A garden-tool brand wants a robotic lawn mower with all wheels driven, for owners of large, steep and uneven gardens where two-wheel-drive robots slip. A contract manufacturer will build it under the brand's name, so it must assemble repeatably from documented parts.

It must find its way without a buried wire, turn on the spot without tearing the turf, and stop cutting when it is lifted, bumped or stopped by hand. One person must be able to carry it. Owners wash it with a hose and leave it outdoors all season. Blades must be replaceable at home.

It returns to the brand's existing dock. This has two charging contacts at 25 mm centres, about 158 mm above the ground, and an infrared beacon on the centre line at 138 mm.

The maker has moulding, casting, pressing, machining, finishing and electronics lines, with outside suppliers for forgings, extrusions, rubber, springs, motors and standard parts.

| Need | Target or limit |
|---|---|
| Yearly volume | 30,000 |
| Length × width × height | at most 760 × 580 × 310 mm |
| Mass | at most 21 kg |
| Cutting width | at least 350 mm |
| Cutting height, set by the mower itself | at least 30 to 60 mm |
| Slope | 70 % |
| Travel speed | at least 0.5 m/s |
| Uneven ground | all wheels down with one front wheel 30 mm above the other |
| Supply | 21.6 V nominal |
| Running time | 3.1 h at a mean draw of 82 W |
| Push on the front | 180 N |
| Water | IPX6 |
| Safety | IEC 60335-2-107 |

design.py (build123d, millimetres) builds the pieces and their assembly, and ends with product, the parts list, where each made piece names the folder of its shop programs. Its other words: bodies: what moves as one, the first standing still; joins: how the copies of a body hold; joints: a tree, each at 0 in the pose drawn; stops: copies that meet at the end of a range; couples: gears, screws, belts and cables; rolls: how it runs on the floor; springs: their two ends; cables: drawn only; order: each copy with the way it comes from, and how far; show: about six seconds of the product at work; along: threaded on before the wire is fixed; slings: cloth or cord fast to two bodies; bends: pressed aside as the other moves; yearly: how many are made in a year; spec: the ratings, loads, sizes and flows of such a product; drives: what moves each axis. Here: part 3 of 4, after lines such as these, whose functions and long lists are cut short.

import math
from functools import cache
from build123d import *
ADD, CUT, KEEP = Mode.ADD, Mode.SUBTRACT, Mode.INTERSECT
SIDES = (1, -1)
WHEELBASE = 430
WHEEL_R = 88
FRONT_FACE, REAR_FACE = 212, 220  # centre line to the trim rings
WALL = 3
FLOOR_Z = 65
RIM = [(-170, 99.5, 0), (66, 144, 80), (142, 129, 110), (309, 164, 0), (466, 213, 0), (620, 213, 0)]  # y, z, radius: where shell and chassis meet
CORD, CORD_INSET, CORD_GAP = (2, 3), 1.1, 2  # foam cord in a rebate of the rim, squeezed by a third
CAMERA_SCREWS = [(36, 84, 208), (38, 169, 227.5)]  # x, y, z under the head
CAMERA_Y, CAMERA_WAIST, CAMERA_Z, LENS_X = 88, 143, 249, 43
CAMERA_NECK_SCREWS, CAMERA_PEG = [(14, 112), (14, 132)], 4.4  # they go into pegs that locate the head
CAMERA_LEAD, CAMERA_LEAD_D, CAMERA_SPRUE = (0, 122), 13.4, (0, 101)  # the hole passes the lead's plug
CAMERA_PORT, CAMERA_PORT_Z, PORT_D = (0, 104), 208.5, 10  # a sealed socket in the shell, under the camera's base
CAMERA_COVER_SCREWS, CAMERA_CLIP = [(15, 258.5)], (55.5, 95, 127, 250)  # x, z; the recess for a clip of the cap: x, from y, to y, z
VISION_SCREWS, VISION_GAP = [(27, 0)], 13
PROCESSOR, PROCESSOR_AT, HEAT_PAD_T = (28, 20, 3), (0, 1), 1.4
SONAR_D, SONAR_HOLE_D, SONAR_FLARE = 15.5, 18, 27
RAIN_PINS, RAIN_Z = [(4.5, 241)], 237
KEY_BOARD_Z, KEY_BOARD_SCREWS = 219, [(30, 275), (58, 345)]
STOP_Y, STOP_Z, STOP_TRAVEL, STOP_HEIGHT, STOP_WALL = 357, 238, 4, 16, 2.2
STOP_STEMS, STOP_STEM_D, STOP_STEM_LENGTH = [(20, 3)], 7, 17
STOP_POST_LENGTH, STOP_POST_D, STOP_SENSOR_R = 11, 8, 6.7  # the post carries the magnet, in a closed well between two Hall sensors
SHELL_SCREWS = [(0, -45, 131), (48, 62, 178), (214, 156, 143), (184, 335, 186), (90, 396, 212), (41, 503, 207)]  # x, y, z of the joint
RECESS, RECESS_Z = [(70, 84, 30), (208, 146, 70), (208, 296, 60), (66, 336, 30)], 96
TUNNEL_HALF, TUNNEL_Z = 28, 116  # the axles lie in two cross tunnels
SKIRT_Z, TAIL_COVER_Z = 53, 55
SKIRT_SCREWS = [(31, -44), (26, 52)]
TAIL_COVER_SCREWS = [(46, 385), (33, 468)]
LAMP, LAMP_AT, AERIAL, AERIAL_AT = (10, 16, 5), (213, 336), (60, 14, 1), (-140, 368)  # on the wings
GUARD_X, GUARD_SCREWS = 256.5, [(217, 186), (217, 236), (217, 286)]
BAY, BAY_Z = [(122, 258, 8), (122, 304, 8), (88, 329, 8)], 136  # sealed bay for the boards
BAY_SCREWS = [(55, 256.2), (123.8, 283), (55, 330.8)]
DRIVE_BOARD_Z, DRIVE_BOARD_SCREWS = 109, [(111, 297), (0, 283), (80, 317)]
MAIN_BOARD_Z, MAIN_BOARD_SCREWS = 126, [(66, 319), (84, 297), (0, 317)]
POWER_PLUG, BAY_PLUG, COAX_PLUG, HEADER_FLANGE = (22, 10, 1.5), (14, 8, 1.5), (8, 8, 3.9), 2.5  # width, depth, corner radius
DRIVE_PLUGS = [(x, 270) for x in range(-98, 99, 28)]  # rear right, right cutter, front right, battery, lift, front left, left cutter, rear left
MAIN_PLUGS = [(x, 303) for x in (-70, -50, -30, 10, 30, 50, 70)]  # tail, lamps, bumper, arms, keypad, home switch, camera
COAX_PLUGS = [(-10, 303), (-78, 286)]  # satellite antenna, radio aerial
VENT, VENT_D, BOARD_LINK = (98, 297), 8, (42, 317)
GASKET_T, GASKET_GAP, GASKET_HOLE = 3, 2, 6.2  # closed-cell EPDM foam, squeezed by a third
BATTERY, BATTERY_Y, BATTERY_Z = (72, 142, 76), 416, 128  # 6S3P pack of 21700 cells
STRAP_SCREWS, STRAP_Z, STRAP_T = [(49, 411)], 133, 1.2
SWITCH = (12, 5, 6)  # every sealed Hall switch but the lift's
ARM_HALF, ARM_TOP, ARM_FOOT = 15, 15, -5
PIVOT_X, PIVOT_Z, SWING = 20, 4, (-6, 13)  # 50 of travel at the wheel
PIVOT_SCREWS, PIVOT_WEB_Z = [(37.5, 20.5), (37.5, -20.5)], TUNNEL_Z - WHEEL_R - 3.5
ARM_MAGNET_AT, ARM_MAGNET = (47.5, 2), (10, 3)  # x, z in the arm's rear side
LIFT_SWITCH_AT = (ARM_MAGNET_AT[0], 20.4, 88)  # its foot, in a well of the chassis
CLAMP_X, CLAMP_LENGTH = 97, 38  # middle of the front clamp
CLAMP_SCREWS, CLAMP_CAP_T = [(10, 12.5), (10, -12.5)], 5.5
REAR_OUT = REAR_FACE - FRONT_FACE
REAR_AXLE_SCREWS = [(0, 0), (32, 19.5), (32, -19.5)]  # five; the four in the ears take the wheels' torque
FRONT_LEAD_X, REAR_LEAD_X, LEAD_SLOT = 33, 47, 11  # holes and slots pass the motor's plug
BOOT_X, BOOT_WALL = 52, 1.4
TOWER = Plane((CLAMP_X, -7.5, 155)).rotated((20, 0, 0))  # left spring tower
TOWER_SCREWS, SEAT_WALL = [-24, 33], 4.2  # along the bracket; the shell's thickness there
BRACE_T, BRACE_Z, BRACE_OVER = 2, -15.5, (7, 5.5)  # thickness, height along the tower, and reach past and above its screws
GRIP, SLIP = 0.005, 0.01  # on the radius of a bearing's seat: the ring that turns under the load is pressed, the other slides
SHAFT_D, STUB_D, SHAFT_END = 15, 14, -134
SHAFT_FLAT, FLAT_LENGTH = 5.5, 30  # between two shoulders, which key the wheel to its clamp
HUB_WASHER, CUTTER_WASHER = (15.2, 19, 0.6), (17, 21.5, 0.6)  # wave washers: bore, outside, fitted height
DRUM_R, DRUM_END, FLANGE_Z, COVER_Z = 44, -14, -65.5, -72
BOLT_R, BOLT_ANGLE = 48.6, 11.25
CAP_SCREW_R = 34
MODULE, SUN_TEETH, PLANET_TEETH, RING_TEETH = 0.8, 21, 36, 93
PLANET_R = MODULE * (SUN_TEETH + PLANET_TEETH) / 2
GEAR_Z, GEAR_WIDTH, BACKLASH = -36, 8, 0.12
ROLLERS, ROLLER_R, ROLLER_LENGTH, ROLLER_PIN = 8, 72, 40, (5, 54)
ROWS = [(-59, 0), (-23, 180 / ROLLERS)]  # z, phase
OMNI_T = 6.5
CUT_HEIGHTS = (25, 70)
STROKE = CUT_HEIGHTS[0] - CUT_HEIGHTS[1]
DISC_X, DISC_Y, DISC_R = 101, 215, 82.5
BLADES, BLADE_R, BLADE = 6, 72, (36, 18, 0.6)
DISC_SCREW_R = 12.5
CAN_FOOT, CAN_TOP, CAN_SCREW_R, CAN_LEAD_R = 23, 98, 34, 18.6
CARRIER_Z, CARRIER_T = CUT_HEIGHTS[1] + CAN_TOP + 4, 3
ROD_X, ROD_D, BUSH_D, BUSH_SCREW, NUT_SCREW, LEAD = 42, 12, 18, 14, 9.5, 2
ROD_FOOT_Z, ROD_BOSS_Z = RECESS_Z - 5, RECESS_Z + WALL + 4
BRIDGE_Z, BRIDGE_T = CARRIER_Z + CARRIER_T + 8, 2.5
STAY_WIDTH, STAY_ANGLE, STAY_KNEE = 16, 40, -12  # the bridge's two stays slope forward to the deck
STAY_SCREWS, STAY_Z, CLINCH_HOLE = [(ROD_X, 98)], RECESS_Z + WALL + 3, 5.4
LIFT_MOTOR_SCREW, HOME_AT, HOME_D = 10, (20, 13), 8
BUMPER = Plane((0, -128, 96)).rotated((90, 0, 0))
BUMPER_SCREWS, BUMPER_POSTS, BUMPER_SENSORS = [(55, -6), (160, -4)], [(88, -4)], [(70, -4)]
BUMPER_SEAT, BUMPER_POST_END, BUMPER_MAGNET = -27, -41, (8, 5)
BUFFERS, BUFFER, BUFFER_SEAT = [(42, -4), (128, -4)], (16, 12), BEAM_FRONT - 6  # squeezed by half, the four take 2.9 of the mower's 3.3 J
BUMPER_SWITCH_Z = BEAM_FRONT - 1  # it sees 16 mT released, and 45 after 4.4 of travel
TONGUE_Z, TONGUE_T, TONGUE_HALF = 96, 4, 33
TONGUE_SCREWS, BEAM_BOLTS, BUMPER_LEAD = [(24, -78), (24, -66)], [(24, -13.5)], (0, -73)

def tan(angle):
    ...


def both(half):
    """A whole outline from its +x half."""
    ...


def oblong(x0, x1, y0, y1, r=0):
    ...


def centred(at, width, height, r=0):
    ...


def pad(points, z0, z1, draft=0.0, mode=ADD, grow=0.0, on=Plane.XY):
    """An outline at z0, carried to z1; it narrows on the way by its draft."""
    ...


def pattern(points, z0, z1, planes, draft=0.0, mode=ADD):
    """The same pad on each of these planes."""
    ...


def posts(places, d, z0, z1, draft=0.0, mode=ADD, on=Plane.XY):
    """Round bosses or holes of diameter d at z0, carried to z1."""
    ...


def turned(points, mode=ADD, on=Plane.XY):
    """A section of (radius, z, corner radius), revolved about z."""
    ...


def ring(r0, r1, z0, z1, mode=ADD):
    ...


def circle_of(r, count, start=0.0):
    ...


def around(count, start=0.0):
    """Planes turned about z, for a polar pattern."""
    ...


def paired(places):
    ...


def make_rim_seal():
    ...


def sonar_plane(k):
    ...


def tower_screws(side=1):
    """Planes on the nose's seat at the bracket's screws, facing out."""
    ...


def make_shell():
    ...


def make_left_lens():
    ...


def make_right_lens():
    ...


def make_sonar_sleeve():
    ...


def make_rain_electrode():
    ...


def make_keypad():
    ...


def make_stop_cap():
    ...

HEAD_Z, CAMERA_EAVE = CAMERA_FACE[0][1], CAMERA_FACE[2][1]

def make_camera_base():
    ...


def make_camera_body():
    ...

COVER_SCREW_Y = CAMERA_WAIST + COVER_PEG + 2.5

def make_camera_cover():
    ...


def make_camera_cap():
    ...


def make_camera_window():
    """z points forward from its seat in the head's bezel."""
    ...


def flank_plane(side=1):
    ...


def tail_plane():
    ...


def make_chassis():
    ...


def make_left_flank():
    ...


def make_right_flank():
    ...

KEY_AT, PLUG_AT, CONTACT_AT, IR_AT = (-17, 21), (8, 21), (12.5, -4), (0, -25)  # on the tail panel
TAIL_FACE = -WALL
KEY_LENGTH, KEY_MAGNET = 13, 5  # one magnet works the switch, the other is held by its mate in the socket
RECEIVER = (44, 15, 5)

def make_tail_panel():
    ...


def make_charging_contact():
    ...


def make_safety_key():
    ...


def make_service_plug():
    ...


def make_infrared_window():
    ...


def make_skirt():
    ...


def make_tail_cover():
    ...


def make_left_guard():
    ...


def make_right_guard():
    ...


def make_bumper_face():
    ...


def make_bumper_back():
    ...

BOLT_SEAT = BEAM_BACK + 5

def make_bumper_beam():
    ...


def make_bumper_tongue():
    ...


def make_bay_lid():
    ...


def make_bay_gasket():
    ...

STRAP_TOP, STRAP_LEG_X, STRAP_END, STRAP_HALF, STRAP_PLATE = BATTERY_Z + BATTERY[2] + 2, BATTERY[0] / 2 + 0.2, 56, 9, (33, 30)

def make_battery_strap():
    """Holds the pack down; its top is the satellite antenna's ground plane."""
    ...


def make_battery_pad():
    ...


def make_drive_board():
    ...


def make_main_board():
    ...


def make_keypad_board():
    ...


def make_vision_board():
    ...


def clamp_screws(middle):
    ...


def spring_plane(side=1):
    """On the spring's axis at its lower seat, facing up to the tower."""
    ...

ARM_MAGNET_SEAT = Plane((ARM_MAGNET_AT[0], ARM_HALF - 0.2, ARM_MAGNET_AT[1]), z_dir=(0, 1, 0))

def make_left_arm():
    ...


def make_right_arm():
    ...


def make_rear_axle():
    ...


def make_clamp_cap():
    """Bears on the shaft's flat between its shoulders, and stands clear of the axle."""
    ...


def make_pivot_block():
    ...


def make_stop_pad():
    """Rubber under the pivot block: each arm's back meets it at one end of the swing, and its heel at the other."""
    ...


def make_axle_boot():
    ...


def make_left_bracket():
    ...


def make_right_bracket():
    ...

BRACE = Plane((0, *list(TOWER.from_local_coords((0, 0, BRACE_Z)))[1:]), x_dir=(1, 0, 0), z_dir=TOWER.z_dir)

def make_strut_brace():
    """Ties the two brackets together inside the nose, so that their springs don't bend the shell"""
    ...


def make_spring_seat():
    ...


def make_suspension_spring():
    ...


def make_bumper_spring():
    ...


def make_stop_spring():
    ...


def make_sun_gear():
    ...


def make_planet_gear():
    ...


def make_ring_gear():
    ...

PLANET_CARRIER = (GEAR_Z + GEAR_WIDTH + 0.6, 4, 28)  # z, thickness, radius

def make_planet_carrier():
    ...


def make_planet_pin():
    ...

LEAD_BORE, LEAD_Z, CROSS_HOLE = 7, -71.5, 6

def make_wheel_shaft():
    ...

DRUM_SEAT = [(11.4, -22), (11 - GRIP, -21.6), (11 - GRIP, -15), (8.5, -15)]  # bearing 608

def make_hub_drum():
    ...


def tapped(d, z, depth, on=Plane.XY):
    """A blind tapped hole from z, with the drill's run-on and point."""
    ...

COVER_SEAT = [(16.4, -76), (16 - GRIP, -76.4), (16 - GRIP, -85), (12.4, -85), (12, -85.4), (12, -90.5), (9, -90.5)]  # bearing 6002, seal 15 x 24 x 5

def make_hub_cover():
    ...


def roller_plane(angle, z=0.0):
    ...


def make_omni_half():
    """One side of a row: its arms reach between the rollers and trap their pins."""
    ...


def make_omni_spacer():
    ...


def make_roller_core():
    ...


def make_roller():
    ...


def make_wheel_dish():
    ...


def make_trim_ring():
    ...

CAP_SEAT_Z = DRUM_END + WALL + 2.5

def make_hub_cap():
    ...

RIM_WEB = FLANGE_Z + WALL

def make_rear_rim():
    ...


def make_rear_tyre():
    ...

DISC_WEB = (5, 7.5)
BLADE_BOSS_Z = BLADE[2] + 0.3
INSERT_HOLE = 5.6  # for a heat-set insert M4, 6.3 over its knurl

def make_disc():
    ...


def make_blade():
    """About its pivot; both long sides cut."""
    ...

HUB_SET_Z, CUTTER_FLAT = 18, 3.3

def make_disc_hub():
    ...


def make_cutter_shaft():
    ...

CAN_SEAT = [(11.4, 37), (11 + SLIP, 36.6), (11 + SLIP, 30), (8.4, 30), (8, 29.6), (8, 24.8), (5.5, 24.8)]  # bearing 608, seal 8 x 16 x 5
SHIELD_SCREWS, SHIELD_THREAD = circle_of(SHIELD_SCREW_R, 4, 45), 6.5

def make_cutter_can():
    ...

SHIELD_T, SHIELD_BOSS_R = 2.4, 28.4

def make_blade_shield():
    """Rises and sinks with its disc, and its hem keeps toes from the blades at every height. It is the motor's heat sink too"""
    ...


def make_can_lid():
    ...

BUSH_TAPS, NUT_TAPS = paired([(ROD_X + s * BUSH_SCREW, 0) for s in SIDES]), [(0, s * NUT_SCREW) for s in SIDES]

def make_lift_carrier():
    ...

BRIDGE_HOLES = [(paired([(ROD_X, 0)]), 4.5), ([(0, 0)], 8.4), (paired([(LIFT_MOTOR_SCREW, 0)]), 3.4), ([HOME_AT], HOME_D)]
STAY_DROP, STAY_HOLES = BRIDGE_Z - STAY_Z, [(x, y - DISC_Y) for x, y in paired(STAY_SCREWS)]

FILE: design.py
STAY_ANKLE, STAY_TOE = STAY_KNEE - STAY_DROP / tan(STAY_ANGLE), STAY_HOLES[0][1] - 7


def bridge_plan(toe):
    """The plate, with its stays drawn out to this y."""
    x0, x1 = ROD_X - STAY_WIDTH / 2, ROD_X + STAY_WIDTH / 2
    return both([(x0, STAY_KNEE + 3, 1.5), (x0, toe, 3), (x1, toe, 3), (x1, 10, 6), (28, 23, 6)])


def make_lift_bridge():
    """Ties the rods' heads together, and braces them against the deck."""
    t, back = BRIDGE_T, BRIDGE_T * tan(STAY_ANGLE / 2)
    section = [(30, 0), (STAY_KNEE, 0, t), (STAY_ANKLE, -STAY_DROP, 2 * t), (STAY_TOE, -STAY_DROP), (STAY_TOE, t - STAY_DROP), (STAY_ANKLE - back, t - STAY_DROP, t), (STAY_KNEE - back, t, 2 * t), (30, t)]
    with BuildPart() as bridge:
        pad(section, -60, 60, on=Plane.YZ)
        pad(bridge_plan(STAY_TOE), -STAY_DROP, t, mode=KEEP)
        for places, d in [*BRIDGE_HOLES, (STAY_HOLES, CLINCH_HOLE)]:
            posts(places, d, -STAY_DROP, t, mode=CUT)
    return bridge.part


ROD_LENGTH, ROD_THREAD, ROD_CHAMFER = BRIDGE_Z - ROD_FOOT_Z, 9, 0.4


def make_guide_rod():
    with BuildPart() as rod:
        posts([(0, 0)], ROD_D, 0, ROD_LENGTH)
        chamfer(rod.edges().filter_by(GeomType.CIRCLE), ROD_CHAMFER)
        tapped(4, 0, ROD_THREAD)
        tapped(4, ROD_LENGTH, -ROD_THREAD)
    return rod.part


# ---------------------------------------------------------------- Bought parts

def screw(spec):
    """ISO 7380 button head, ISO 4762 cap head or thread-forming pan head, by its name."""
    kind, size = spec.split()
    d, length = map(float, size.lstrip("M").split("x"))
    r = d / 2
    with BuildPart() as part:
        if kind == "TAPPING":
            turned([(0, -length), (0.1 * d, -length), (r, 0.8 * d - length), (r, 0), (0.945 * d, 0), (0.945 * d, 0.48 * d), (0.64 * d, 0.83 * d), (0, 0.83 * d)])
            pattern(oblong(-r, r, -0.12 * d, 0.12 * d), 0.83 * d, 0.4 * d, around(4)[:2], mode=CUT)
        else:
            head = [(0.95 * d, 0), (0.95 * d, 0.08 * d), (0.8 * d, 0.32 * d), (0.4 * d, 0.55 * d)] if kind == "ISO7380" else [(r + 1.25 + (d > 3) / 4, 0), (r + 1.25 + (d > 3) / 4, d, 0.3)]
            top = head[-1][1]
            turned([(0, -length), (0.38 * d, -length), (r, 0.12 * d - length), (r, 0), *head, (0, top)])
            pad(circle_of(0.36 * d if kind == "ISO7380" else 0.44 * d, 6), top, top * 0.45, mode=CUT)
    return part.part


def sleeve(bore, outside, z0, z1):
    with BuildPart() as part:
        ring(bore / 2, outside / 2, z0, z1)
    return part.part


def revolved(points):
    with BuildPart() as part:
        turned(points)
    return part.part


def block(x, y, z, r=0.5):
    with BuildPart() as part:
        pad(centred((0, 0), x, y, r), 0, z)
    return part.part


BEARINGS = {"608": (8, 12.5, 22, 7), "6002": (15, 20.4, 32, 9), "6800": (10, 12.9, 19, 5)}  # bore, inner ring, outside, width
RACE = 0.6  # the balls are drawn as a rib of the outer ring, which runs in the inner ring's groove


def inner_ring(name):
    bore, shoulder, _, width = BEARINGS[name]
    with BuildPart() as part:
        ring(bore / 2, shoulder / 2, 0, width)
        ring(shoulder / 2 - RACE, shoulder / 2, width / 2 - 1, width / 2 + 1, CUT)
    return part.part


def outer_ring(name):
    _, shoulder, outside, width = BEARINGS[name]
    a, b, c = shoulder / 2 + 0.05, outside / 2 - (outside - shoulder) / 5, outside / 2
    balls = [(r, width / 2 + z) for r, z in ((a, 0.99), (a - RACE, 0.99), (a - RACE, -0.99), (a, -0.99))]
    return revolved([(a, 0.3), (b, 0.3), (b, 0), (c, 0), (c, width), (b, width), (b, width - 0.3), (a, width - 0.3), *balls])


def lip_seal(bore, outside):
    a, b = bore / 2, outside / 2
    return revolved([(b, 0), (b, 5), (b - 1.2, 5), (b - 1.2, 1.2), (a + 1.4, 1.2), (a + 1.4, 4), (a, 3.4), (a + 0.4, 0)])


def wave_washer(bore, outside, fitted):
    """Its waves aren't drawn, and it reaches 0.2 into the ring that it presses"""
    return sleeve(bore, outside, -0.2, fitted)


def o_ring(bore):
    with BuildPart() as part:
        Torus(bore / 2 + 0.75, 0.75)
    return part.part


def make_dowel(d, length):
    return revolved([(0, 0), (d / 2 - 0.5, 0), (d / 2, 0.5), (d / 2, length - 0.5), (d / 2 - 0.5, length), (0, length)])


def make_hub_stator():
    """18 wound teeth on a hub."""
    with BuildPart() as stator:
        turned([(SHAFT_D / 2 + 0.02, -68), (11, -68), (11, -64.5), (20, -64.5), (20, -46.5), (14, -46.5), (14, -56), (SHAFT_D / 2 + 0.02, -56)])
        pattern(oblong(19, 31, -3.2, 3.2, 1.5), -67.5, -43.5, around(18))
        pattern([(30, -4.6), (32.9, -5), (33.4, 0), (32.9, 5), (30, 4.6)], -64.5, -46.5, around(18))
    return stator.part


def make_hub_rotor():
    top = GEAR_Z - 2.5
    with BuildPart() as rotor:
        turned([(7, top + 1.5), (10, top + 1.5), (10, top), (38, top), (38, -66), (36, -66), (36, top - 2.5), (12, top - 2.5), (12, -54), (9.5 - GRIP, -54), (9.5 - GRIP, -44), (7, -44)])
        pattern(oblong(33.9, 36.2, -4.6, 4.6), -64.5, -46.5, around(20))
        posts(circle_of(24, 6), 10, top - 3, top, mode=CUT)
    return rotor.part


def make_cutter_stator():
    with BuildPart() as stator:
        ring(20.5, 24, 50, 78)
        pattern(oblong(14.5, 21, -3.8, 3.8, 1.5), 44, 84, around(9))
        pattern(oblong(13, 15, -3.6, 3.6), 50, 78, around(9))
    return stator.part


BELLOWS_CUFFS, BELLOWS_WALL = [(32.1, RECESS_Z + WALL), (26.8, CUT_HEIGHTS[1] + CAN_TOP - 11)], 1.2  # radius, z: on the chassis' collar and on the can


def make_cutter_bellows():
    """Its folds stack to 5, and have 8 at the lowest cut."""
    (foot, z0), (cuff, z1), folds = *BELLOWS_CUFFS, 3
    way = [(foot, z0), (foot, z0 + 5), *((29 if k % 2 else 38, z0 + 5 + (z1 - z0 - 5) * (k + 1) / (2 * folds)) for k in range(2 * folds - 1)), (cuff, z1), (cuff, z1 + 5)]
    return revolved([*way, *((r + BELLOWS_WALL, z) for r, z in reversed(way))])


def bellows_clamp(r, z):
    return sleeve(2 * (r + BELLOWS_WALL - 0.1), 2 * (r + BELLOWS_WALL + 1), z + 0.7, z + 4.3)


def make_blade_screw():
    with BuildPart() as part:
        turned([(0, -6), (2, -6), (2, 0), (3, 0), (3, 1), (5, 1), (5, 1.8), (2.8, 3.4), (0, 3.4)])
        pattern(oblong(-2, 2, -0.5, 0.5), 3.4, 1.8, around(4)[:2], mode=CUT)
    return part.part


def flanged(bore, body, z0, z1, flange, screws):
    """A bush or nut whose flange, 5 thick, hangs from z = 0 by two screws along y."""
    with BuildPart() as part:
        posts([(0, 0)], body, z0, z1)
        pad(centred((0, 0), *flange, 6), 0, -5)
        posts([(0, 0)], bore, z0, z1, mode=CUT)
        posts([(0, s * screws) for s in SIDES], 3.4, 0, -5, mode=CUT)
    return part.part


def make_guide_bush():
    """Its ends stop the lift, at the bridge and at the deck."""
    return flanged(ROD_D + 0.08, BUSH_D, ROD_BOSS_Z - CARRIER_Z - STROKE, BRIDGE_Z - CARRIER_Z, (22, 36), BUSH_SCREW)


def make_lift_motor():
    with BuildPart() as motor:
        turned([(3.05, -2), (4.1, -2), (4.1, 0), (13.5, 0), (13.5, 17), (12.2, 17), (12.2, 38), (10, 38), (10, 42), (0, 42), (0, 8), (3.05, 8)])
        posts(paired([(LIFT_MOTOR_SCREW, 0)]), 3, 0, 7, mode=CUT)
    return motor.part


def make_lead_screw():
    z0, z1 = RECESS_Z + WALL + 0.5, BRIDGE_Z + BRIDGE_T
    return revolved([(0, z0), (2.5, z0), (2.5, z0 + 7), (4, z0 + 7), (4, z1 - 3), (3, z1 - 3), (3, z1 + 7.9), (0, z1 + 7.9)])


HEADER_TOP, PLUG_HEIGHT = BAY_Z + GASKET_GAP + WALL + 4, 14


def header(size, board_z):
    """Stands on its board, with its flange level with the bay's rim."""
    with BuildPart() as part:
        pad(centred((0, 0), *size), board_z + 1.6, HEADER_TOP)
        pad(centred((0, 0), *size), BAY_Z - 2, BAY_Z, grow=HEADER_FLANGE)
        pad(centred((0, 0), *size), HEADER_TOP - 8, HEADER_TOP, mode=CUT, grow=-1.2)
    return part.part


def plug(size):
    with BuildPart() as part:
        pad(centred((0, 0), *size), HEADER_TOP, HEADER_TOP + PLUG_HEIGHT)
        pad(centred((0, 0), *size), HEADER_TOP - 8, HEADER_TOP, grow=-1.18)
    return part.part


def make_vent():
    r = VENT_D / 2 - 0.1
    return revolved([(0, -5), (r - 0.5, -5), (r, -4), (r, 0), (7, 0), (7, 4, 1), (0, 4)])


def make_home_switch():
    """Its spigot locates it in the bridge, and its shoulder is bonded on top."""
    r = HOME_D / 2 - 0.05
    return revolved([(0, -4), (r - 0.4, -4), (r, -3.4), (r, 0), (6, 0), (6, 5, 1), (0, 5)])


def make_home_magnet():
    return revolved([(0, -5), (1.5, -5), (1.5, 0), (5, 0), (5, 4.5), (0, 4.5)])


def make_clinch_nut():
    return revolved([(2, -0.9), (CLINCH_HOLE / 2, -0.9), (CLINCH_HOLE / 2, 0), (3.95, 0), (3.95, 2), (2, 2)])


def make_camera_grommet():
    r = CAMERA_LEAD_D / 2
    return revolved([(1.7, -1.2), (r + 2.1, -1.2), (r + 2.1, 0), (r + 0.3, 0), (r + 0.3, 2.5), (r - 0.5, 4), (1.7, 4)])


def make_grommet():
    return revolved([(2.7, -3), (6.6, -3), (6.6, 0), (5.2, 0), (5.2, WALL), (5.8, WALL), (4.6, WALL + 2), (2.7, WALL + 2)])


def make_body_connector():
    """Its socket is pushed into the wall from inside and seals there with a bead; the plug comes from outside."""
    body, bead = PORT_D / 2 - 0.05, PORT_D / 2 + 0.55
    return revolved([(1.75, -1.2), (6.6, -1.2), (6.6, 0), (body, 0), (bead, 0.8), (bead, 1.8), (body, WALL), (4.6, WALL + 1), (4.6, 17, 1), (1.75, 17)])


def make_hub_connector():
    """Its socket plugs the shaft's bore with two sealing ribs."""
    body, rib = LEAD_BORE / 2 - 0.05, LEAD_BORE / 2 + 0.4
    ribs = [point for z in (6, 3) for point in ((body, z + 0.8), (rib, z + 0.2), (rib, z - 0.2), (body, z - 0.8))]
    return revolved([(2.75, 8), (body, 8), *ribs, (body, 0), (4.75, 0), (4.75, -17, 1), (2.75, -17)])


BATTERY_SOCKET, CHARGE_SOCKET = (-24, BATTERY_Z + 64, 16), (-14, BATTERY_Z + 60, 7)  # x, z, diameter: on the pack's front, and on its back


def make_battery():
    with BuildPart() as pack:
        add(block(*BATTERY, 4))
        for (x, z, d), s in zip((BATTERY_SOCKET, CHARGE_SOCKET), SIDES):
            posts([(x, z - BATTERY_Z)], d, s * BATTERY[1] / 2, s * (BATTERY[1] / 2 + 8), on=Plane.XZ)
    return pack.part


def pack_plug(socket):
    r = socket[2] / 2
    return revolved([(r - 0.02, 0), (r + 2, 0), (r + 2, 12), (r - 1, 17), (0, 17), (0, 8), (r - 0.02, 8)])


def make_can_grommet():
    return revolved([(3.15, -3), (4.1, -3), (4.45, 4), (7, 4), (7, 7.5), (5.6, 9), (3.15, 9)])


def make_camera_module():
    with BuildPart() as camera:
        turned([(0, 1.6), (2.5, 1.6), (6.4, 2.2), (6.4, 3.2), (8, 3.2), (8, -6), (0, -6)])
        pad(centred((0, 0), 13, 13, 1), -6, -VISION_GAP + 3)
    return camera.part


# ---------------------------------------------------------------- Where things stand

FLIP = Rot(180, 0, 0)
WHEELS = [("front left", 1, 0), ("front right", -1, 0), ("rear left", 1, WHEELBASE), ("rear right", -1, WHEELBASE)]
HUBS = [Plane((s * (REAR_FACE if y else FRONT_FACE), y, WHEEL_R), x_dir=(0, s, 0), z_dir=(s, 0, 0)).location for _, s, y in WHEELS]
CLAMPS = [Pos(s * (CLAMP_X + (REAR_OUT if y else 0)), y, WHEEL_R - SHAFT_FLAT) for _, s, y in WHEELS]
PLANETS = [hub * Rot(0, 0, 120 * k) * Pos(PLANET_R, 0, GEAR_Z) for hub in HUBS for k in range(3)]
ROLLER_PLACES = [hub * roller_plane(phase + k * 360 / ROLLERS, z).location for hub in HUBS[:2] for z, phase in ROWS for k in range(ROLLERS)]
CUTTERS = [Pos(s * DISC_X, DISC_Y, CUT_HEIGHTS[1]) for s in SIDES]
BLADE_PLACES = [cutter * Rot(0, 0, k * 360 / BLADES) * Pos(BLADE_R, 0, 0) for cutter in CUTTERS for k in range(BLADES)]
PIVOTS = [Plane((s * PIVOT_X, 0, WHEEL_R + PIVOT_Z), x_dir=(1, 0, 0), z_dir=(0, 1, 0)).location for s in SIDES]
LIFT = Pos(0, DISC_Y, CARRIER_Z)
BRIDGE = Pos(0, DISC_Y, BRIDGE_Z)
STOP = Pos(0, STOP_Y, STOP_Z)
TAIL = tail_plane().location * Pos(0, 0, TAIL_FACE)
FACE = Pos(0, CAMERA_Y, CAMERA_Z) * Rot(90, 0, 0)
NOSE = BUMPER.location
VISION = FACE * Pos(0, 0, -VISION_GAP) * Rot(0, 180, 0)
BATTERY_PLUG, CHARGE_PLUG = (Pos(x, BATTERY_Y - s * BATTERY[1] / 2, z) * Rot(90 * s, 0, 0) for (x, z, _), s in zip((BATTERY_SOCKET, CHARGE_SOCKET), SIDES))
GROMMETS = [(x, y, TUNNEL_Z) for x, y in paired([(FRONT_LEAD_X, 0), (REAR_LEAD_X, WHEELBASE)])]
PORTS = [Pos(*BUMPER_LEAD, TONGUE_Z + WALL) * FLIP, Pos(*CAMERA_PORT, CAMERA_PORT_Z - WALL)]
RIM_SLOPE = math.degrees(math.atan2(RIM[4][1] - RIM[3][1], RIM[4][0] - RIM[3][0]))
*LAMPS, AERIAL_PLACE = (Pos(x, y, RIM[3][1] + (y - RIM[3][0]) * tan(RIM_SLOPE) - CORD_GAP) * Rot(RIM_SLOPE, 0, 0) for x, y in (*paired([LAMP_AT]), AERIAL_AT))
ARM_MAGNETS = [Pos((s - 1) * ARM_MAGNET_AT[0], 0, WHEEL_R) * ARM_MAGNET_SEAT.location * FLIP for s in SIDES]
LIFT_SWITCHES = [Plane((s * LIFT_SWITCH_AT[0], LIFT_SWITCH_AT[1] - SWITCH[2] / 2, LIFT_SWITCH_AT[2] + SWITCH[0] / 2), x_dir=(0, 0, 1), z_dir=(0, 1, 0)).location for s in SIDES]
SHIELDS = [cutter * Rot(0, 0, 90 - 90 * s) for cutter, s in zip(CUTTERS, SIDES)]

# Sockets with their keyed plugs, on the keypad board and the vision board
SIGNAL_PLUG = (12, 5, 8)
KEY_PLUGS = [(14, 320), (-14, 320), (42, 325), (-42, 325), (0, 304)]  # main board, rain, three sonars
VISION_PLUG, CAMERA_SOCKET, HEADLIGHT_SOCKET = (19.5, -1), (41, 1), (-20, 8)


def spots(places, z, base=Location(), flip=False):
    return [base * Pos(x, y, z) * (FLIP if flip else Location()) for x, y in places]


def copies(shape, places):
    return [place * shape for place in places]


def on_hubs(z=0.0, which=slice(None)):
    return [hub * Pos(0, 0, z) for hub in HUBS[which]]


def round_hubs(r, count, start, z, flip=False, which=slice(None)):
    return [p for hub in HUBS[which] for p in spots(circle_of(r, count, start), z, hub, flip)]


def on_cutters(z=0.0):
    return [cutter * Pos(0, 0, z) for cutter in CUTTERS]


FRONT, REAR = slice(0, 2), slice(2, 4)

if __name__ == "__main__":
    small, medium, large = screw("TAPPING 2.9x9.5"), screw("TAPPING 3.5x13"), screw("TAPPING 4.2x16")
    m3, m4x8, m4x10 = screw("ISO7380 M3x8"), screw("ISO7380 M4x8"), screw("ISO7380 M4x10")
    hall, magnet = block(*SWITCH), revolved(oblong(0, 3, 0, 3))
    assembly = Compound(children=[
        Location() * make_chassis(),  # Chassis-1
        flank_plane(1).location * make_left_flank(),  # Left flank-1
        flank_plane(-1).location * make_right_flank(),  # Right flank-1
        tail_plane().location * make_tail_panel(),  # Tail panel-1
        *copies(make_charging_contact(), spots(paired([CONTACT_AT]), 0, TAIL)),  # Charging contact
        TAIL * Pos(*PLUG_AT) * make_service_plug(),  # Service plug-1
        TAIL * Pos(*IR_AT) * make_infrared_window(),  # Infrared window-1
        TAIL * Pos(*IR_AT, -2.5) * FLIP * block(*RECEIVER),  # Docking receiver-1
        TAIL * Pos(*KEY_AT) * make_safety_key(),  # Safety key-1
        *copies(magnet, spots([(0, KEY_MAGNET), (0, -KEY_MAGNET)], -KEY_LENGTH, TAIL * Pos(*KEY_AT))),  # Key magnet
        TAIL * Pos(*KEY_AT) * Pos(0, -KEY_MAGNET, -KEY_LENGTH - 4.5) * magnet,  # Socket magnet-1
        TAIL * Pos(*KEY_AT) * Pos(0, KEY_MAGNET, -KEY_LENGTH - 1.5) * FLIP * Rot(0, 0, 90) * hall,  # Key switch-1
        *copies(make_grommet(), map(Pos, GROMMETS)),  # Grommet
        *copies(make_body_connector(), PORTS),  # Body connector
        *copies(block(*LAMP), LAMPS),  # Side lamp
        AERIAL_PLACE * block(*AERIAL),  # Radio aerial-1
        *copies(hall, LIFT_SWITCHES),  # Lift switch
        Location() * make_skirt(),  # Skirt-1
        Location() * make_tail_cover(),  # Tail cover-1
        *copies(large, spots(paired(SKIRT_SCREWS + TAIL_COVER_SCREWS), FLOOR_Z - WALL, flip=True)),  # Cover screw
        Location() * make_left_guard(),  # Left guard-1
        Location() * make_right_guard(),  # Right guard-1
        *copies(screw("TAPPING 4.2x25"), spots(paired(GUARD_SCREWS), SKIRT_Z - WALL, flip=True)),  # Guard screw

        Location() * make_rim_seal(),  # Rim seal-1
        Location() * make_shell(),  # Shell-1
        *copies(large, [p for x, y, z in SHELL_SCREWS for p in spots(paired([(x, y)]), z - WALL, flip=True)]),  # Shell screw
        Location() * make_left_lens(),  # Left lens-1
        Location() * make_right_lens(),  # Right lens-1
        *copies(make_sonar_sleeve(), [sonar_plane(k).location for k in range(3)]),  # Sonar sleeve
        *copies(revolved([(0, -14), (4, -14), (4, -9), (SONAR_D / 2, -9), (SONAR_D / 2, 1.8, 0.5), (0, 1.8)]), [sonar_plane(k).location for k in range(3)]),  # Sonar
        *copies(make_rain_electrode(), spots(paired(RAIN_PINS), RAIN_Z)),  # Rain electrode
        Location() * make_keypad(),  # Keypad-1
        Pos(0, 0, KEY_BOARD_Z) * make_keypad_board(),  # Keypad board-1
        *copies(small, spots(paired(KEY_BOARD_SCREWS), KEY_BOARD_Z, flip=True)),  # Keypad board screw
        STOP * make_stop_cap(),  # Stop cap-1
        *copies(make_stop_spring(), spots(paired(STOP_STEMS), -STOP_TRAVEL, STOP)),  # Stop spring
        *copies(sleeve(3.7, 10, 0, 0.8), spots(paired(STOP_STEMS), -STOP_STEM_LENGTH - 0.8, STOP)),  # Stop washer
        *copies(medium, spots(paired(STOP_STEMS), -STOP_STEM_LENGTH - 0.8, STOP, True)),  # Stop screw
        STOP * Pos(0, 0, -STOP_POST_LENGTH) * magnet,  # Stop magnet-1

        Location() * make_camera_base(),  # Camera base-1
        *copies(screw("TAPPING 3.5x16"), [p for x, y, z in CAMERA_SCREWS for p in spots(paired([(x, y)]), z)]),  # Camera screw
        Pos(*CAMERA_LEAD, HEAD_Z) * FLIP * make_camera_grommet(),  # Camera grommet-1
        Location() * make_camera_body(),  # Camera body-1
        *copies(m3, spots(paired(CAMERA_NECK_SCREWS), HEAD_Z - CAMERA_PEG - 2.5, flip=True)),  # Camera neck screw
        Location() * make_camera_cover(),  # Camera cover-1
        *copies(m3, spots(paired(CAMERA_COVER_SCREWS), -COVER_SCREW_Y, Plane.XZ.location, True)),  # Camera cover screw
        Location() * make_camera_cap(),  # Camera cap-1
        FACE * make_camera_window(),  # Camera window-1
        *copies(make_camera_module(), spots(paired([(LENS_X, 0)]), 0, FACE)),  # Camera module
        FACE * Pos(0, 2, -4) * block(23.8, 7.8, 6, 3.4),  # Headlight-1
        VISION * make_vision_board(),  # Vision board-1
        VISION * Pos(*PROCESSOR_AT, 1.6) * block(*PROCESSOR),  # Processor module-1
        VISION * Pos(*PROCESSOR_AT, 1.6 + PROCESSOR[2]) * block(PROCESSOR[0] - 4, PROCESSOR[1] - 4, HEAT_PAD_T + 0.2),  # Thermal pad-1
        *copies(small, spots(paired(VISION_SCREWS), -VISION_GAP - 1.6, FACE, True)),  # Vision board screw

        NOSE * make_bumper_face(),  # Bumper face-1
        NOSE * make_bumper_back(),  # Bumper back-1
        *copies(medium, spots(paired(BUMPER_SCREWS), 0.2, NOSE, True)),  # Bumper face screw
        *copies(revolved(oblong(0, BUMPER_MAGNET[0] / 2, 0, BUMPER_MAGNET[1])), spots(paired(BUMPER_SENSORS), -WALL, NOSE)),  # Bumper magnet
        NOSE * make_bumper_beam(),  # Bumper beam-1
        *copies(make_bumper_spring(), spots(paired(BUMPER_POSTS), BUMPER_SEAT, NOSE)),  # Bumper spring
        *copies(revolved([(0, 0), (BUFFER[0] / 2, 0), (BUFFER[0] / 2, BUFFER[1], 2), (0, BUFFER[1])]), spots(paired(BUFFERS), BUFFER_SEAT, NOSE)),  # Bumper buffer
        *copies(sleeve(5.3, 15, -1.2, 0), spots(paired(BUMPER_POSTS), BUMPER_POST_END, NOSE)),  # Bumper washer
        *copies(screw("TAPPING 4.2x13"), spots(paired(BUMPER_POSTS), BUMPER_POST_END - 1.2, NOSE, True)),  # Beam screw
        *copies(screw("ISO7380 M5x10"), spots(paired(BEAM_BOLTS), BOLT_SEAT, NOSE)),  # Beam bolt
        *copies(hall, spots(paired(BUMPER_SENSORS), BUMPER_SWITCH_Z, NOSE, True)),  # Bumper switch
        Location() * make_bumper_tongue(),  # Bumper tongue-1
        *copies(large, spots(paired(TONGUE_SCREWS), TONGUE_Z - TONGUE_T, flip=True)),  # Tongue screw

        Pos(0, 0, DRIVE_BOARD_Z) * make_drive_board(),  # Drive board-1
        Pos(0, 0, MAIN_BOARD_Z) * make_main_board(),  # Main board-1
        *copies(small, spots(paired(DRIVE_BOARD_SCREWS), DRIVE_BOARD_Z + 1.6) + spots(paired(MAIN_BOARD_SCREWS), MAIN_BOARD_Z + 1.6)),  # Board screw
        *copies(header(POWER_PLUG, DRIVE_BOARD_Z), spots(DRIVE_PLUGS, 0)),  # Power header
        *copies(plug(POWER_PLUG), spots(DRIVE_PLUGS, 0)),  # Power plug
        *copies(header(BAY_PLUG, MAIN_BOARD_Z), spots(MAIN_PLUGS, 0)),  # Bay header
        *copies(plug(BAY_PLUG), spots(MAIN_PLUGS, 0)),  # Bay plug
        *copies(header(COAX_PLUG, MAIN_BOARD_Z), spots(COAX_PLUGS, 0)),  # Antenna header
        *copies(plug(COAX_PLUG), spots(COAX_PLUGS, 0)),  # Antenna plug
        Pos(*BOARD_LINK, DRIVE_BOARD_Z + 1.6) * block(10.4, 4.4, MAIN_BOARD_Z - DRIVE_BOARD_Z - 1.6),  # Board link-1
        *copies(block(*SIGNAL_PLUG), [*spots(KEY_PLUGS, KEY_BOARD_Z, flip=True), VISION * Pos(*VISION_PLUG, 1.6) * Rot(0, 0, 90)]),  # Signal plug
        Pos(0, 0, BAY_Z - (GASKET_T - GASKET_GAP) / 2) * make_bay_gasket(),  # Bay gasket-1
        Pos(0, 0, BAY_Z) * make_bay_lid(),  # Bay lid-1
        *copies(screw("TAPPING 3.5x16"), spots(paired(BAY_SCREWS), BAY_Z + GASKET_GAP + WALL)),  # Lid screw
        Pos(*VENT, BAY_Z + GASKET_GAP + WALL) * make_vent(),  # Vent-1
        Pos(0, BATTERY_Y, BATTERY_Z) * make_battery(),  # Battery-1
        BATTERY_PLUG * pack_plug(BATTERY_SOCKET),  # Battery plug-1
        CHARGE_PLUG * pack_plug(CHARGE_SOCKET),  # Charge plug-1
        Pos(0, STRAP_SCREWS[0][1], STRAP_TOP - 3) * make_battery_pad(),  # Battery pad-1
        Pos(0, STRAP_SCREWS[0][1], 0) * make_battery_strap(),  # Battery strap-1

        *copies(screw("TAPPING 4.2x13"), spots(paired(STRAP_SCREWS), STRAP_Z + STRAP_T)),  # Strap screw
        Pos(0, STRAP_SCREWS[0][1], STRAP_TOP + STRAP_T) * block(45, 45, 11, 5),  # Satellite antenna-1

        TOWER.location * make_left_bracket(),  # Left bracket-1
        Pos(-2 * CLAMP_X, 0, 0) * TOWER.location * make_right_bracket(),  # Right bracket-1
        BRACE.location * make_strut_brace(),  # Strut brace-1
        *copies(screw("ISO7380 M4x12"), [on.location * Pos(0, 0, -SEAT_WALL - BRACE_T) * FLIP for s in SIDES for on in tower_screws(s)]),  # Bracket screw
        *copies(make_suspension_spring(), [spring_plane(s).location for s in SIDES]),  # Suspension spring
        *copies(make_spring_seat(), [spring_plane(s).location for s in SIDES]),  # Spring seat
        Pos(0, 0, WHEEL_R) * make_pivot_block(),  # Pivot block-1
        Pos(0, 0, WHEEL_R) * make_stop_pad(),  # Stop pad-1
        *copies(medium, spots(paired(PIVOT_SCREWS), WHEEL_R + PIVOT_WEB_Z, flip=True)),  # Pivot block screw
        Pos(0, 0, WHEEL_R) * make_left_arm(),  # Left arm-1
        Pos(0, 0, WHEEL_R) * make_right_arm(),  # Right arm-1
        *copies(revolved(oblong(0, ARM_MAGNET[0] / 2, 0, ARM_MAGNET[1])), ARM_MAGNETS),  # Arm magnet
        *copies(make_dowel(6, 50), [p * Pos(0, 0, -25) for p in PIVOTS]),  # Pivot pin
        *copies(revolved([(3.03, -4), (4.01, -4), (4.01, 0), (6, 0), (6, 1), (3.03, 1)]), [p * side * Pos(0, 0, ARM_HALF - 0.1) for p in PIVOTS for side in (Location(), FLIP)]),  # Pivot bush
        Pos(0, WHEELBASE, WHEEL_R) * make_rear_axle(),  # Rear axle-1
        *copies(large, spots(paired(REAR_AXLE_SCREWS), WHEEL_R + ARM_TOP - 3.5, Pos(0, WHEELBASE, 0), True)),  # Rear axle screw
        *copies(make_axle_boot(), [Plane((s * (BOOT_X + (REAR_OUT if y else 0)), y, WHEEL_R), x_dir=(0, s, 0), z_dir=(s, 0, 0)).location for _, s, y in WHEELS]),  # Axle boot
        *copies(make_clamp_cap(), CLAMPS),  # Clamp cap
        *copies(screw("ISO4762 M4x16"), [p for c in CLAMPS for p in spots(clamp_screws(0), -CLAMP_CAP_T, c, True)]),  # Clamp screw

        *copies(make_wheel_shaft(), HUBS),  # Wheel shaft
        *copies(make_hub_connector(), on_hubs(SHAFT_END)),  # Hub connector
        *copies(sleeve(4.8, CROSS_HOLE - 0.06, LEAD_BORE / 2, 9), [p * Rot(90, 0, 0) for p in on_hubs(LEAD_Z)]),  # Wire sleeve
        *copies(make_hub_stator(), HUBS),  # Hub stator
        *copies(make_hub_rotor(), HUBS),  # Hub rotor
        *copies(inner_ring("6800"), [hub * Pos(0, 0, z) for hub in HUBS for z in (-49, -54)]),  # Rotor bearing inner
        *copies(outer_ring("6800"), [hub * Pos(0, 0, z) for hub in HUBS for z in (-49, -54)]),  # Rotor bearing outer
        *copies(make_sun_gear(), on_hubs(GEAR_Z - 1)),  # Sun gear
        *copies(make_planet_gear(), [p * Rot(0, 0, 180 / PLANET_TEETH) for p in PLANETS]),  # Planet gear
        *copies(make_planet_pin(), [p * Pos(0, 0, -0.2) for p in PLANETS]),  # Planet pin
        *copies(make_planet_carrier(), on_hubs(PLANET_CARRIER[0])),  # Planet carrier
        *copies(make_ring_gear(), [p * Rot(0, 0, 180 / RING_TEETH) for p in on_hubs(GEAR_Z - 0.5)]),  # Ring gear
        *copies(make_hub_drum(), HUBS),  # Hub drum
        *copies(inner_ring("608"), on_hubs(DRUM_SEAT[0][1])),  # Drum bearing inner
        *copies(outer_ring("608"), on_hubs(DRUM_SEAT[0][1])),  # Drum bearing outer
        *copies(wave_washer(*HUB_WASHER), on_hubs(COVER_SEAT[0][1])),  # Hub washer
        *copies(make_hub_cover(), HUBS),  # Hub cover
        *copies(inner_ring("6002"), on_hubs(COVER_SEAT[2][1])),  # Cover bearing inner
        *copies(outer_ring("6002"), on_hubs(COVER_SEAT[2][1])),  # Cover bearing outer
        *copies(lip_seal(SHAFT_D, 24), on_hubs(COVER_SEAT[-1][1])),  # Hub seal
        *copies(o_ring(84), on_hubs(COVER_Z - 0.575)),  # Hub O-ring
        *copies(m4x8, round_hubs(BOLT_R, 4, BOLT_ANGLE + 45, COVER_Z - 3.5, True)),  # Hub cover screw
        *copies(make_omni_half(), [hub * Pos(0, 0, z) * Rot(0, 0, phase) * side for hub in HUBS[FRONT] for z, phase in ROWS for side in (FLIP, Location())]),  # Omni half
        *copies(make_omni_spacer(), on_hubs((ROWS[0][0] + ROWS[1][0]) / 2, FRONT)),  # Omni spacer
        *copies(make_roller(), ROLLER_PLACES),  # Roller
        *copies(make_roller_core(), ROLLER_PLACES),  # Roller core
        *copies(make_dowel(*ROLLER_PIN), [p * Pos(0, 0, -ROLLER_PIN[1] / 2) for p in ROLLER_PLACES]),  # Roller pin
        *copies(screw("ISO7380 M4x55"), round_hubs(BOLT_R, 4, BOLT_ANGLE, ROWS[1][0] + OMNI_T, which=FRONT)),  # Omni bolt
        *copies(make_rear_rim(), HUBS[REAR]),  # Rear rim
        *copies(make_rear_tyre(), HUBS[REAR]),  # Rear tyre
        *copies(m4x8, round_hubs(BOLT_R, 4, BOLT_ANGLE, RIM_WEB, which=REAR)),  # Rim bolt
        *copies(make_wheel_dish(), HUBS),  # Wheel dish
        *copies(make_trim_ring(), HUBS),  # Trim ring
        *copies(make_hub_cap(), HUBS),  # Hub cap
        *copies(screw("ISO7380 M3x10"), round_hubs(CAP_SCREW_R, 6, 0, CAP_SEAT_Z)),  # Hub cap screw

        *copies(make_guide_rod(), spots(paired([(ROD_X, DISC_Y)]), ROD_FOOT_Z)),  # Guide rod
        *copies(m4x10, spots(paired([(ROD_X, DISC_Y)]), ROD_FOOT_Z - WALL, flip=True) + spots(paired([(ROD_X, 0)]), BRIDGE_T, BRIDGE)),  # Rod screw
        LIFT * make_lift_carrier(),  # Lift carrier-1
        LIFT * Pos(*HOME_AT, CARRIER_T) * make_home_magnet(),  # Home magnet-1
        *copies(make_guide_bush(), [p * Rot(0, 0, 90) for p in spots(paired([(ROD_X, 0)]), 0, LIFT)]),  # Linear bush
        LIFT * flanged(8.1, 10.2, 0, -15, (13, 26), NUT_SCREW),  # Lift nut-1
        *copies(m3, spots(BUSH_TAPS + NUT_TAPS, -5, LIFT, True) + spots(paired([(LIFT_MOTOR_SCREW, 0)]), 0, BRIDGE, True)),  # Lift screw
        BRIDGE * make_lift_bridge(),  # Lift bridge-1
        *copies(make_clinch_nut(), spots(paired(STAY_SCREWS), STAY_Z + BRIDGE_T)),  # Stay nut
        *copies(screw("ISO7380 M4x12"), spots(paired(STAY_SCREWS), RECESS_Z, flip=True)),  # Stay screw
        BRIDGE * Pos(0, 0, BRIDGE_T) * make_lift_motor(),  # Lift motor-1
        Pos(0, DISC_Y, 0) * make_lead_screw(),  # Lead screw-1
        BRIDGE * Pos(*HOME_AT, BRIDGE_T) * make_home_switch(),  # Home switch-1
        *copies(make_cutter_can(), CUTTERS),  # Cutter can
        *copies(make_can_lid(), on_cutters(CAN_TOP)),  # Can lid
        *copies(o_ring(52), on_cutters(CAN_TOP + 0.575)),  # Can O-ring
        *copies(make_can_grommet(), [c * Pos(0, CAN_LEAD_R, CAN_TOP) for c in CUTTERS]),  # Can grommet
        *copies(screw("ISO7380 M4x12"), [p for c in CUTTERS for p in spots(circle_of(CAN_SCREW_R, 4, 45), CAN_TOP + 4 + CARRIER_T, c)]),  # Can screw
        *copies(make_cutter_stator(), CUTTERS),  # Cutter stator
        *copies(sleeve(10.04, 25, 50, 78), CUTTERS),  # Cutter rotor
        *copies(make_cutter_shaft(), CUTTERS),  # Cutter shaft
        *copies(inner_ring("608"), [c * Pos(0, 0, z) for c in CUTTERS for z in (CAN_SEAT[2][1], CAN_TOP - 7)]),  # Cutter bearing inner
        *copies(outer_ring("608"), [c * Pos(0, 0, z) for c in CUTTERS for z in (CAN_SEAT[2][1], CAN_TOP - 7)]),  # Cutter bearing outer
        *copies(wave_washer(*CUTTER_WASHER), on_cutters(CAN_TOP)),  # Cutter washer
        *copies(make_blade_shield(), SHIELDS),  # Blade shield
        *copies(m3, [p for c in CUTTERS for p in spots(SHIELD_SCREWS, CAN_FOOT - SHIELD_T, c, True)]),  # Shield screw
        *copies(lip_seal(8, 16), on_cutters(CAN_SEAT[-1][1])),  # Cutter seal
        *copies(make_cutter_bellows(), spots(paired([(DISC_X, DISC_Y)]), 0)),  # Cutter bellows
        *copies(bellows_clamp(*BELLOWS_CUFFS[0]), spots(paired([(DISC_X, DISC_Y)]), 0)),  # Collar tie
        *copies(bellows_clamp(*BELLOWS_CUFFS[1]), spots(paired([(DISC_X, DISC_Y)]), 0)),  # Cuff tie
        *copies(make_disc_hub(), CUTTERS),  # Disc hub
        *copies(revolved([(0, -6), (1.55, -6), (2, -5.5), (2, 0), (1, 0), (1, -2.3), (0, -2.3)]), [c * Pos(0, -CUTTER_FLAT - 6, HUB_SET_Z) * Rot(90, 0, 0) for c in CUTTERS]),  # Hub set screw
        *copies(make_disc(), CUTTERS),  # Disc
        *copies(m4x8, [p for c in CUTTERS for p in spots(circle_of(DISC_SCREW_R, 3), DISC_WEB[0], c, True)]),  # Disc screw
        *copies(sleeve(4, INSERT_HOLE + 0.08, -6, 0), [p * Pos(0, 0, BLADE_BOSS_Z) * FLIP for p in BLADE_PLACES]),  # Blade insert
        *copies(make_blade(), BLADE_PLACES),  # Blade
        *copies(make_blade_screw(), [p * Pos(0, 0, BLADE_BOSS_Z) * FLIP for p in BLADE_PLACES]),  # Blade screw
    ])


# ---------------------------------------------------------------- The product

def named(piece, *numbers):
    return [f"{piece}-{n}" for n in numbers]


def each(piece, count):
    return named(piece, *range(1, count + 1))


def nth(piece, k, count=1):
    """The copies of a piece that belong to the k-th wheel, row or cutter."""
    return named(piece, *range(k * count + 1, (k + 1) * count + 1))


def nths(k, *pieces):
    return [c for p in pieces for c in (nth(p, k) if isinstance(p, str) else nth(p[0], k, p[1]))]


def point(place, x=0.0, y=0.0, z=0.0):
    return [round(v, 3) for v in (place * Pos(x, y, z)).position]


def way(place, sense=1):
    return [round(sense * v, 5) for v in Plane(place).z_dir]


WHITE, DARK, BLACK, GREY, ORANGE = "#f2f2f0 plastic", "#3b3c3e plastic", "#1d1d1f plastic", "#9a9c9e paint", "#f2601c plastic"
MADE = {
    ("ASA", WHITE): ["Shell", "Camera cap", "Bumper face", "Trim ring"],
    ("ASA", BLACK): ["Wheel dish", "Bumper back"],
    ("ASA", "#2c2c2e plastic"): ["Hub cap"],
    ("ASA", "#8a8c8e plastic"): ["Camera cover"],
    ("ASA", ORANGE): ["Safety key"],
    ("ASA", DARK): ["Chassis", "Left flank", "Right flank", "Tail panel"],
    ("PP-GF30", DARK): ["Skirt", "Tail cover"],
    ("PP", ORANGE): ["Left guard", "Right guard"],
    ("PC", "#b5121b plastic"): ["Stop cap"],
    ("PC", "#8c1420 plastic"): ["Left lens", "Right lens"],
    ("PC", "#2a2a2d plastic"): ["Camera window", "Infrared window"],
    ("PC-ABS V0", BLACK): ["Bay lid"],
    ("PA6-GF30", "#2c2c2e plastic"): ["Omni half", "Omni spacer", "Rear rim", "Disc", "Bumper beam"],
    ("PA6", "#2c2c2e plastic"): ["Roller core"],
    ("acetal (POM)", "white plastic"): ["Planet gear"],
    ("acetal (POM)", BLACK): ["Spring seat"],
    ("rubber NR", "#444547 rubber"): ["Roller", "Rear tyre"],
    ("rubber EPDM", "black rubber"): ["Axle boot", "Stop pad", "Sonar sleeve"],
    ("rubber EPDM", "#5a5d60 rubber"): ["Service plug"],
    ("TPE", "#c9cacb rubber"): ["Keypad"],
    ("foam", "black rubber"): ["Bay gasket", "Battery pad"],
    ("aluminium A380", GREY): ["Left bracket", "Right bracket", "Camera base", "Camera body"],
    ("aluminium A380", "#55585b paint"): ["Left arm", "Right arm", "Rear axle", "Clamp cap", "Pivot block"],
    ("aluminium A380", "black paint"): ["Hub drum", "Hub cover", "Cutter can", "Can lid", "Blade shield"],
    ("aluminium 6061-T6", "black anodised aluminium"): ["Disc hub"],
    ("steel C45", "steel"): ["Sun gear", "Ring gear", "Planet carrier"],
    ("stainless steel 303", "stainless steel"): ["Cutter shaft", "Guide rod"],
    ("cold-heading steel C10C", "steel"): ["Planet pin"],
    ("steel DC01", "zinc steel"): ["Battery strap"],
    ("structural steel S355", "zinc steel"): ["Lift carrier", "Lift bridge", "Strut brace"],
    ("structural steel S355", "black paint"): ["Bumper tongue"],
    ("stainless steel 420", "stainless steel"): ["Blade", "Wheel shaft"],
    ("stainless steel 304", "stainless steel"): ["Rain electrode", "Bumper spring", "Stop spring"],
    ("spring steel", "#b01824 paint"): ["Suspension spring"],
    ("brass C260", "nickel"): ["Charging contact"],
    ("FR4", "green"): ["Drive board", "Main board", "Keypad board", "Vision board"]}
STAINLESS = {  # the machine screws carry a locking patch, which their standard names leave out
    "TAPPING 2.9x9.5": ["Keypad board screw", "Vision board screw", "Board screw"],
    "TAPPING 3.5x13": ["Stop screw", "Bumper face screw", "Pivot block screw"],
    "TAPPING 3.5x16": ["Camera screw", "Lid screw"],
    "TAPPING 4.2x13": ["Beam screw", "Strap screw"],
    "TAPPING 4.2x16": ["Cover screw", "Shell screw", "Tongue screw", "Rear axle screw"],
    "TAPPING 4.2x25": ["Guard screw"],
    "ISO7380 M3x8": ["Lift screw", "Shield screw", "Camera neck screw", "Camera cover screw"],
    "ISO7380 M3x10": ["Hub cap screw"], "ISO7380 M4x8": ["Rim bolt", "Disc screw", "Hub cover screw"],
    "ISO7380 M4x10": ["Rod screw"], "ISO7380 M4x12": ["Can screw", "Bracket screw", "Stay screw"], "ISO7380 M5x10": ["Beam bolt"],
    "ISO4762 M4x16": ["Clamp screw"], "ISO4026 M4x6": ["Hub set screw"],
    "ISO2338 5x54": ["Roller pin"], "ISO2338 6x50": ["Pivot pin"]}
STANDARD = {
    "ORING 84x1.5": ["Hub O-ring"], "ORING 52x1.5": ["Can O-ring"], "CLINCH M4": ["Stay nut"],
    "MAGNET 6x3": ["Key magnet", "Socket magnet", "Stop magnet"], "MAGNET 8x5": ["Bumper magnet"], "MAGNET 10x3": ["Arm magnet"]}
SEALED_BEARINGS = {"Rotor": ("6800", 2, 3), "Cover": ("6002", 9, 21), "Drum": ("608", 4, 8), "Cutter": ("608", 4, 8)}  # type, grams of each ring
HUB_MOTOR, CUTTER_MOTOR = "frameless outer-rotor brushless motor 76 x 18, 21.6 V 50 W, with Hall sensors and thermistor", "frameless brushless motor 48 x 28, 21.6 V 165 W, with Hall sensors and thermistor"
LIFT_DRIVE = "geared DC motor 24 V 3 W with Hall encoder, lead screw Tr8 x 2 and nut"
HALL_SWITCH = "sealed Hall switch 5 V 0.02 W, on at 45 mT at most, off at 25 mT at least"
UNITS = {  # name as sold, material, finish, grams
    "Hub stator": (HUB_MOTOR, "steel", "copper", 390), "Hub rotor": (HUB_MOTOR, "steel", "zinc steel", 235),
    "Cutter stator": (CUTTER_MOTOR, "steel", "copper", 240), "Cutter rotor": (CUTTER_MOTOR, "steel", "steel", 88),
    "Lift motor": (LIFT_DRIVE, "steel", "zinc steel", 95), "Lead screw": (LIFT_DRIVE, "stainless steel 304", "stainless steel", 32), "Lift nut": (LIFT_DRIVE, "brass", "brass", 16),
    "Battery": ("sealed IP67 lithium-ion battery pack 21.6 V 15 Ah, 6S3P, 40 A, 60 A for 10 s, with protection board, thermistor, fuse, socket and a charge socket that blocks backward", "ABS", BLACK, 1550),
    "Battery plug": ("sealed keyed battery plug, 60 A, 3-way, with locking ring", "PA6", BLACK, 14),
    "Charge plug": ("sealed keyed angled plug, 8 A, 2-way, with locking ring", "PA6", BLACK, 4),
    "Hub connector": ("sealed keyed motor connector, 9-way, 8 A, overmoulded socket on loose wires, with plug", "TPE", "black rubber", 5),
    "Wire sleeve": ("insulating sleeve 4.8 x 6, silicone on glass braid", "silicone", "white rubber", 0.1),
    "Body connector": ("sealed keyed connector, 6-way, 2 A, overmoulded socket with flange and angled plug", "TPE", "black rubber", 3),
    "Radio aerial": ("adhesive flexible dipole antenna 868 MHz, 60 x 14, with coaxial lead", "PET", BLACK, 2),
    "Processor module": ("solder-down vision processor module, quad Cortex-A53 with NPU, 1 GB RAM, 8 GB flash, two MIPI ports, 5 V 2.5 W", "FR4", "steel", 5),
    "Thermal pad": ("thermal pad 24 x 16 x 1.6, 3 W/mK", "silicone", "#7f93a8 rubber", 2),
    "Satellite antenna": ("sealed active dual-band GNSS patch antenna 45 x 45, 3.3 V 0.1 W", "ceramic", "#d9cfb8 plastic", 70),
    "Sonar": ("sealed ultrasonic range sensor 15.5 mm, 5 V 0.1 W", "aluminium", "#d5d6d7 paint", 6),
    "Camera module": ("MIPI camera module 2 MP with trigger input, flat lead and sealed M12 lens, 3.3 V 0.3 W", "ABS", "#0b0b10 plastic", 6),
    "Headlight": ("sealed white LED module 5 V 0.5 W", "PC", "#77797c plastic", 2), "Side lamp": ("sealed red LED module 5 V 0.2 W", "PC", "white plastic", 2),
    "Docking receiver": ("infrared docking receiver 5 V 0.05 W", "ABS", BLACK, 5),
    "Key switch": (HALL_SWITCH, "ABS", BLACK, 2), "Bumper switch": (HALL_SWITCH, "ABS", BLACK, 2), "Lift switch": (HALL_SWITCH, "ABS", BLACK, 2),
    "Home switch": ("round " + HALL_SWITCH, "ABS", BLACK, 2), "Home magnet": ("pot magnet 10 x 4.5 with stud M3", "steel", "nickel", 3),
    "Power header": ("sealed keyed header with flange, 3.0 mm pitch, 12-way, 12.5 A a pin", "PA6", BLACK, 8),
    "Power plug": ("sealed keyed plug with latch, 3.0 mm pitch, 12-way, 12.5 A a pin", "PA6", BLACK, 4),
    "Bay header": ("sealed keyed header with flange, 2.0 mm pitch, 10-way, 3 A a pin", "PA6", BLACK, 2),
    "Bay plug": ("sealed keyed plug with latch, 2.0 mm pitch, 10-way, 3 A a pin", "PA6", BLACK, 2),
    "Board link": ("board-to-board connector 2.0 mm pitch, 10-way, 3 A a pin, header with socket", "PA6", BLACK, 1),
    "Signal plug": ("keyed connector 2.0 mm pitch, 10-way, 3 A a pin, header with plug", "PA6", "white plastic", 1),
    "Antenna header": ("sealed keyed coaxial jack with flange, 50 ohm", "PA6", BLACK, 2), "Antenna plug": ("sealed keyed coaxial plug, 50 ohm", "PA6", BLACK, 2),
    "Rim seal": ("closed-cell EPDM foam cord 2 x 3, joined to a ring of 1800", "foam", "black rubber", 5),
    "Bumper buffer": ("microcellular polyurethane buffer 16 x 12, 240 N at half its height", "foam", "#d9c78f rubber", 1.2),
    "Hub washer": ("wave washer 15.2 x 19, 1.4 high when free", "spring steel", "steel", 0.2), "Cutter washer": ("wave washer 17 x 21.5, 1.4 high when free", "spring steel", "steel", 0.2),
    "Stop washer": ("sealing washer 3.7 x 10 with bonded EPDM face", "stainless steel 304", "stainless steel", 0.4),
    "Blade insert": ("heat-set insert M4 x 6, knurl 6.3, for a hole of 5.6", "brass", "brass", 0.8),
    "Hub seal": ("radial shaft seal 15 x 24 x 5 NBR", "rubber NBR", "black rubber", 3), "Cutter seal": ("radial shaft seal 8 x 16 x 5 NBR", "rubber NBR", "black rubber", 2),
    "Cutter bellows": ("round bellows 54 / 64 x 63 EPDM", "rubber EPDM", "black rubber", 19), "Grommet": ("slit cable grommet 5.5 x 10 x 3 EPDM", "rubber EPDM", "black rubber", 1),
    "Can grommet": ("cable grommet 6.5 x 8 x 7 EPDM", "rubber EPDM", "black rubber", 1), "Camera grommet": ("slit cable grommet 3.5 x 13.4 x 2.5 EPDM", "rubber EPDM", "black rubber", 1),
    "Collar tie": ("cable tie clamp 3.6 x 250", "PA6", BLACK, 1), "Cuff tie": ("cable tie clamp 3.6 x 250", "PA6", BLACK, 1),
    "Pivot bush": ("flanged polymer bush 6 x 8 x 5", "acetal (POM)", "#d8c860 plastic", 0.3), "Linear bush": ("flanged polymer linear bush 12 x 18 x 35, dry running", "acetal (POM)", "#d8c860 plastic", 10),
    "Bumper washer": ("large washer ISO 7093 M5", "stainless steel 304", "stainless steel", 1.5),
    "Omni bolt": ("long button head screw M4 x 55, A2, with locking patch", "stainless steel 304", "blackened steel", 6),
    "Vent": ("self-adhesive pressure vent with PTFE membrane, for a hole of 8", "PA6", BLACK, 1), "Blade screw": ("blade shoulder screw M4 x 6, shoulder 6 x 1, with locking patch", "stainless steel 304", "stainless steel", 2)}

pieces = {name: {"folder": name.lower().replace(" ", "_"), "material": material, "finish": finish} for (material, finish), names in MADE.items() for name in names}
pieces |= {name: {"bought": spec, "material": "stainless steel 304"} for spec, names in STAINLESS.items() for name in names}
pieces |= {name: {"bought": spec} for spec, names in STANDARD.items() for name in names}
pieces |= {name: dict(zip(("bought", "material", "finish", "grams"), unit)) for name, unit in UNITS.items()}
for name, (kind, *masses) in SEALED_BEARINGS.items():
    pieces |= {f"{name} bearing {part}": {"bought": f"BEARING {kind} 2RS", "material": "bearing steel 100Cr6", "finish": "steel", "grams": grams} for part, grams in zip(("inner", "outer"), masses)}
for name in ("Hub cap screw", "Hub cover screw"):
    pieces[name]["finish"] = "blackened steel"
for name, d, pitch, length in (("Blade screw", 4, 0.7, 6), ("Omni bolt", 4, 0.7, 55), ("Home magnet", 3, 0.5, 5)):
    pieces[name]["threads"] = [{"male": True, "d": d, "pitch": pitch, "from": [0, 0, 0], "to": [0, 0, -length]}]
for name in ("Hub washer", "Cutter washer"):
    pieces[name]["flexible"] = True
pieces["Blade insert"]["threads"] = [{"male": False, "d": 4, "pitch": 0.7, "from": [0, 0, 0], "to": [0, 0, -6]}]
pieces["Lift motor"]["threads"] = [{"male": False, "d": 3, "pitch": 0.5, "from": [s * LIFT_MOTOR_SCREW, 0, 0], "to": [s * LIFT_MOTOR_SCREW, 0, 7]} for s in SIDES]

UP, DOWN, AHEAD, ASTERN = [0, 0, 1], [0, 0, -1], [0, -1, 0], [0, 1, 0]
bodies, joins, joints, couples, drives, order = {"frame": ["Chassis-1"]}, [], [], [], [], []
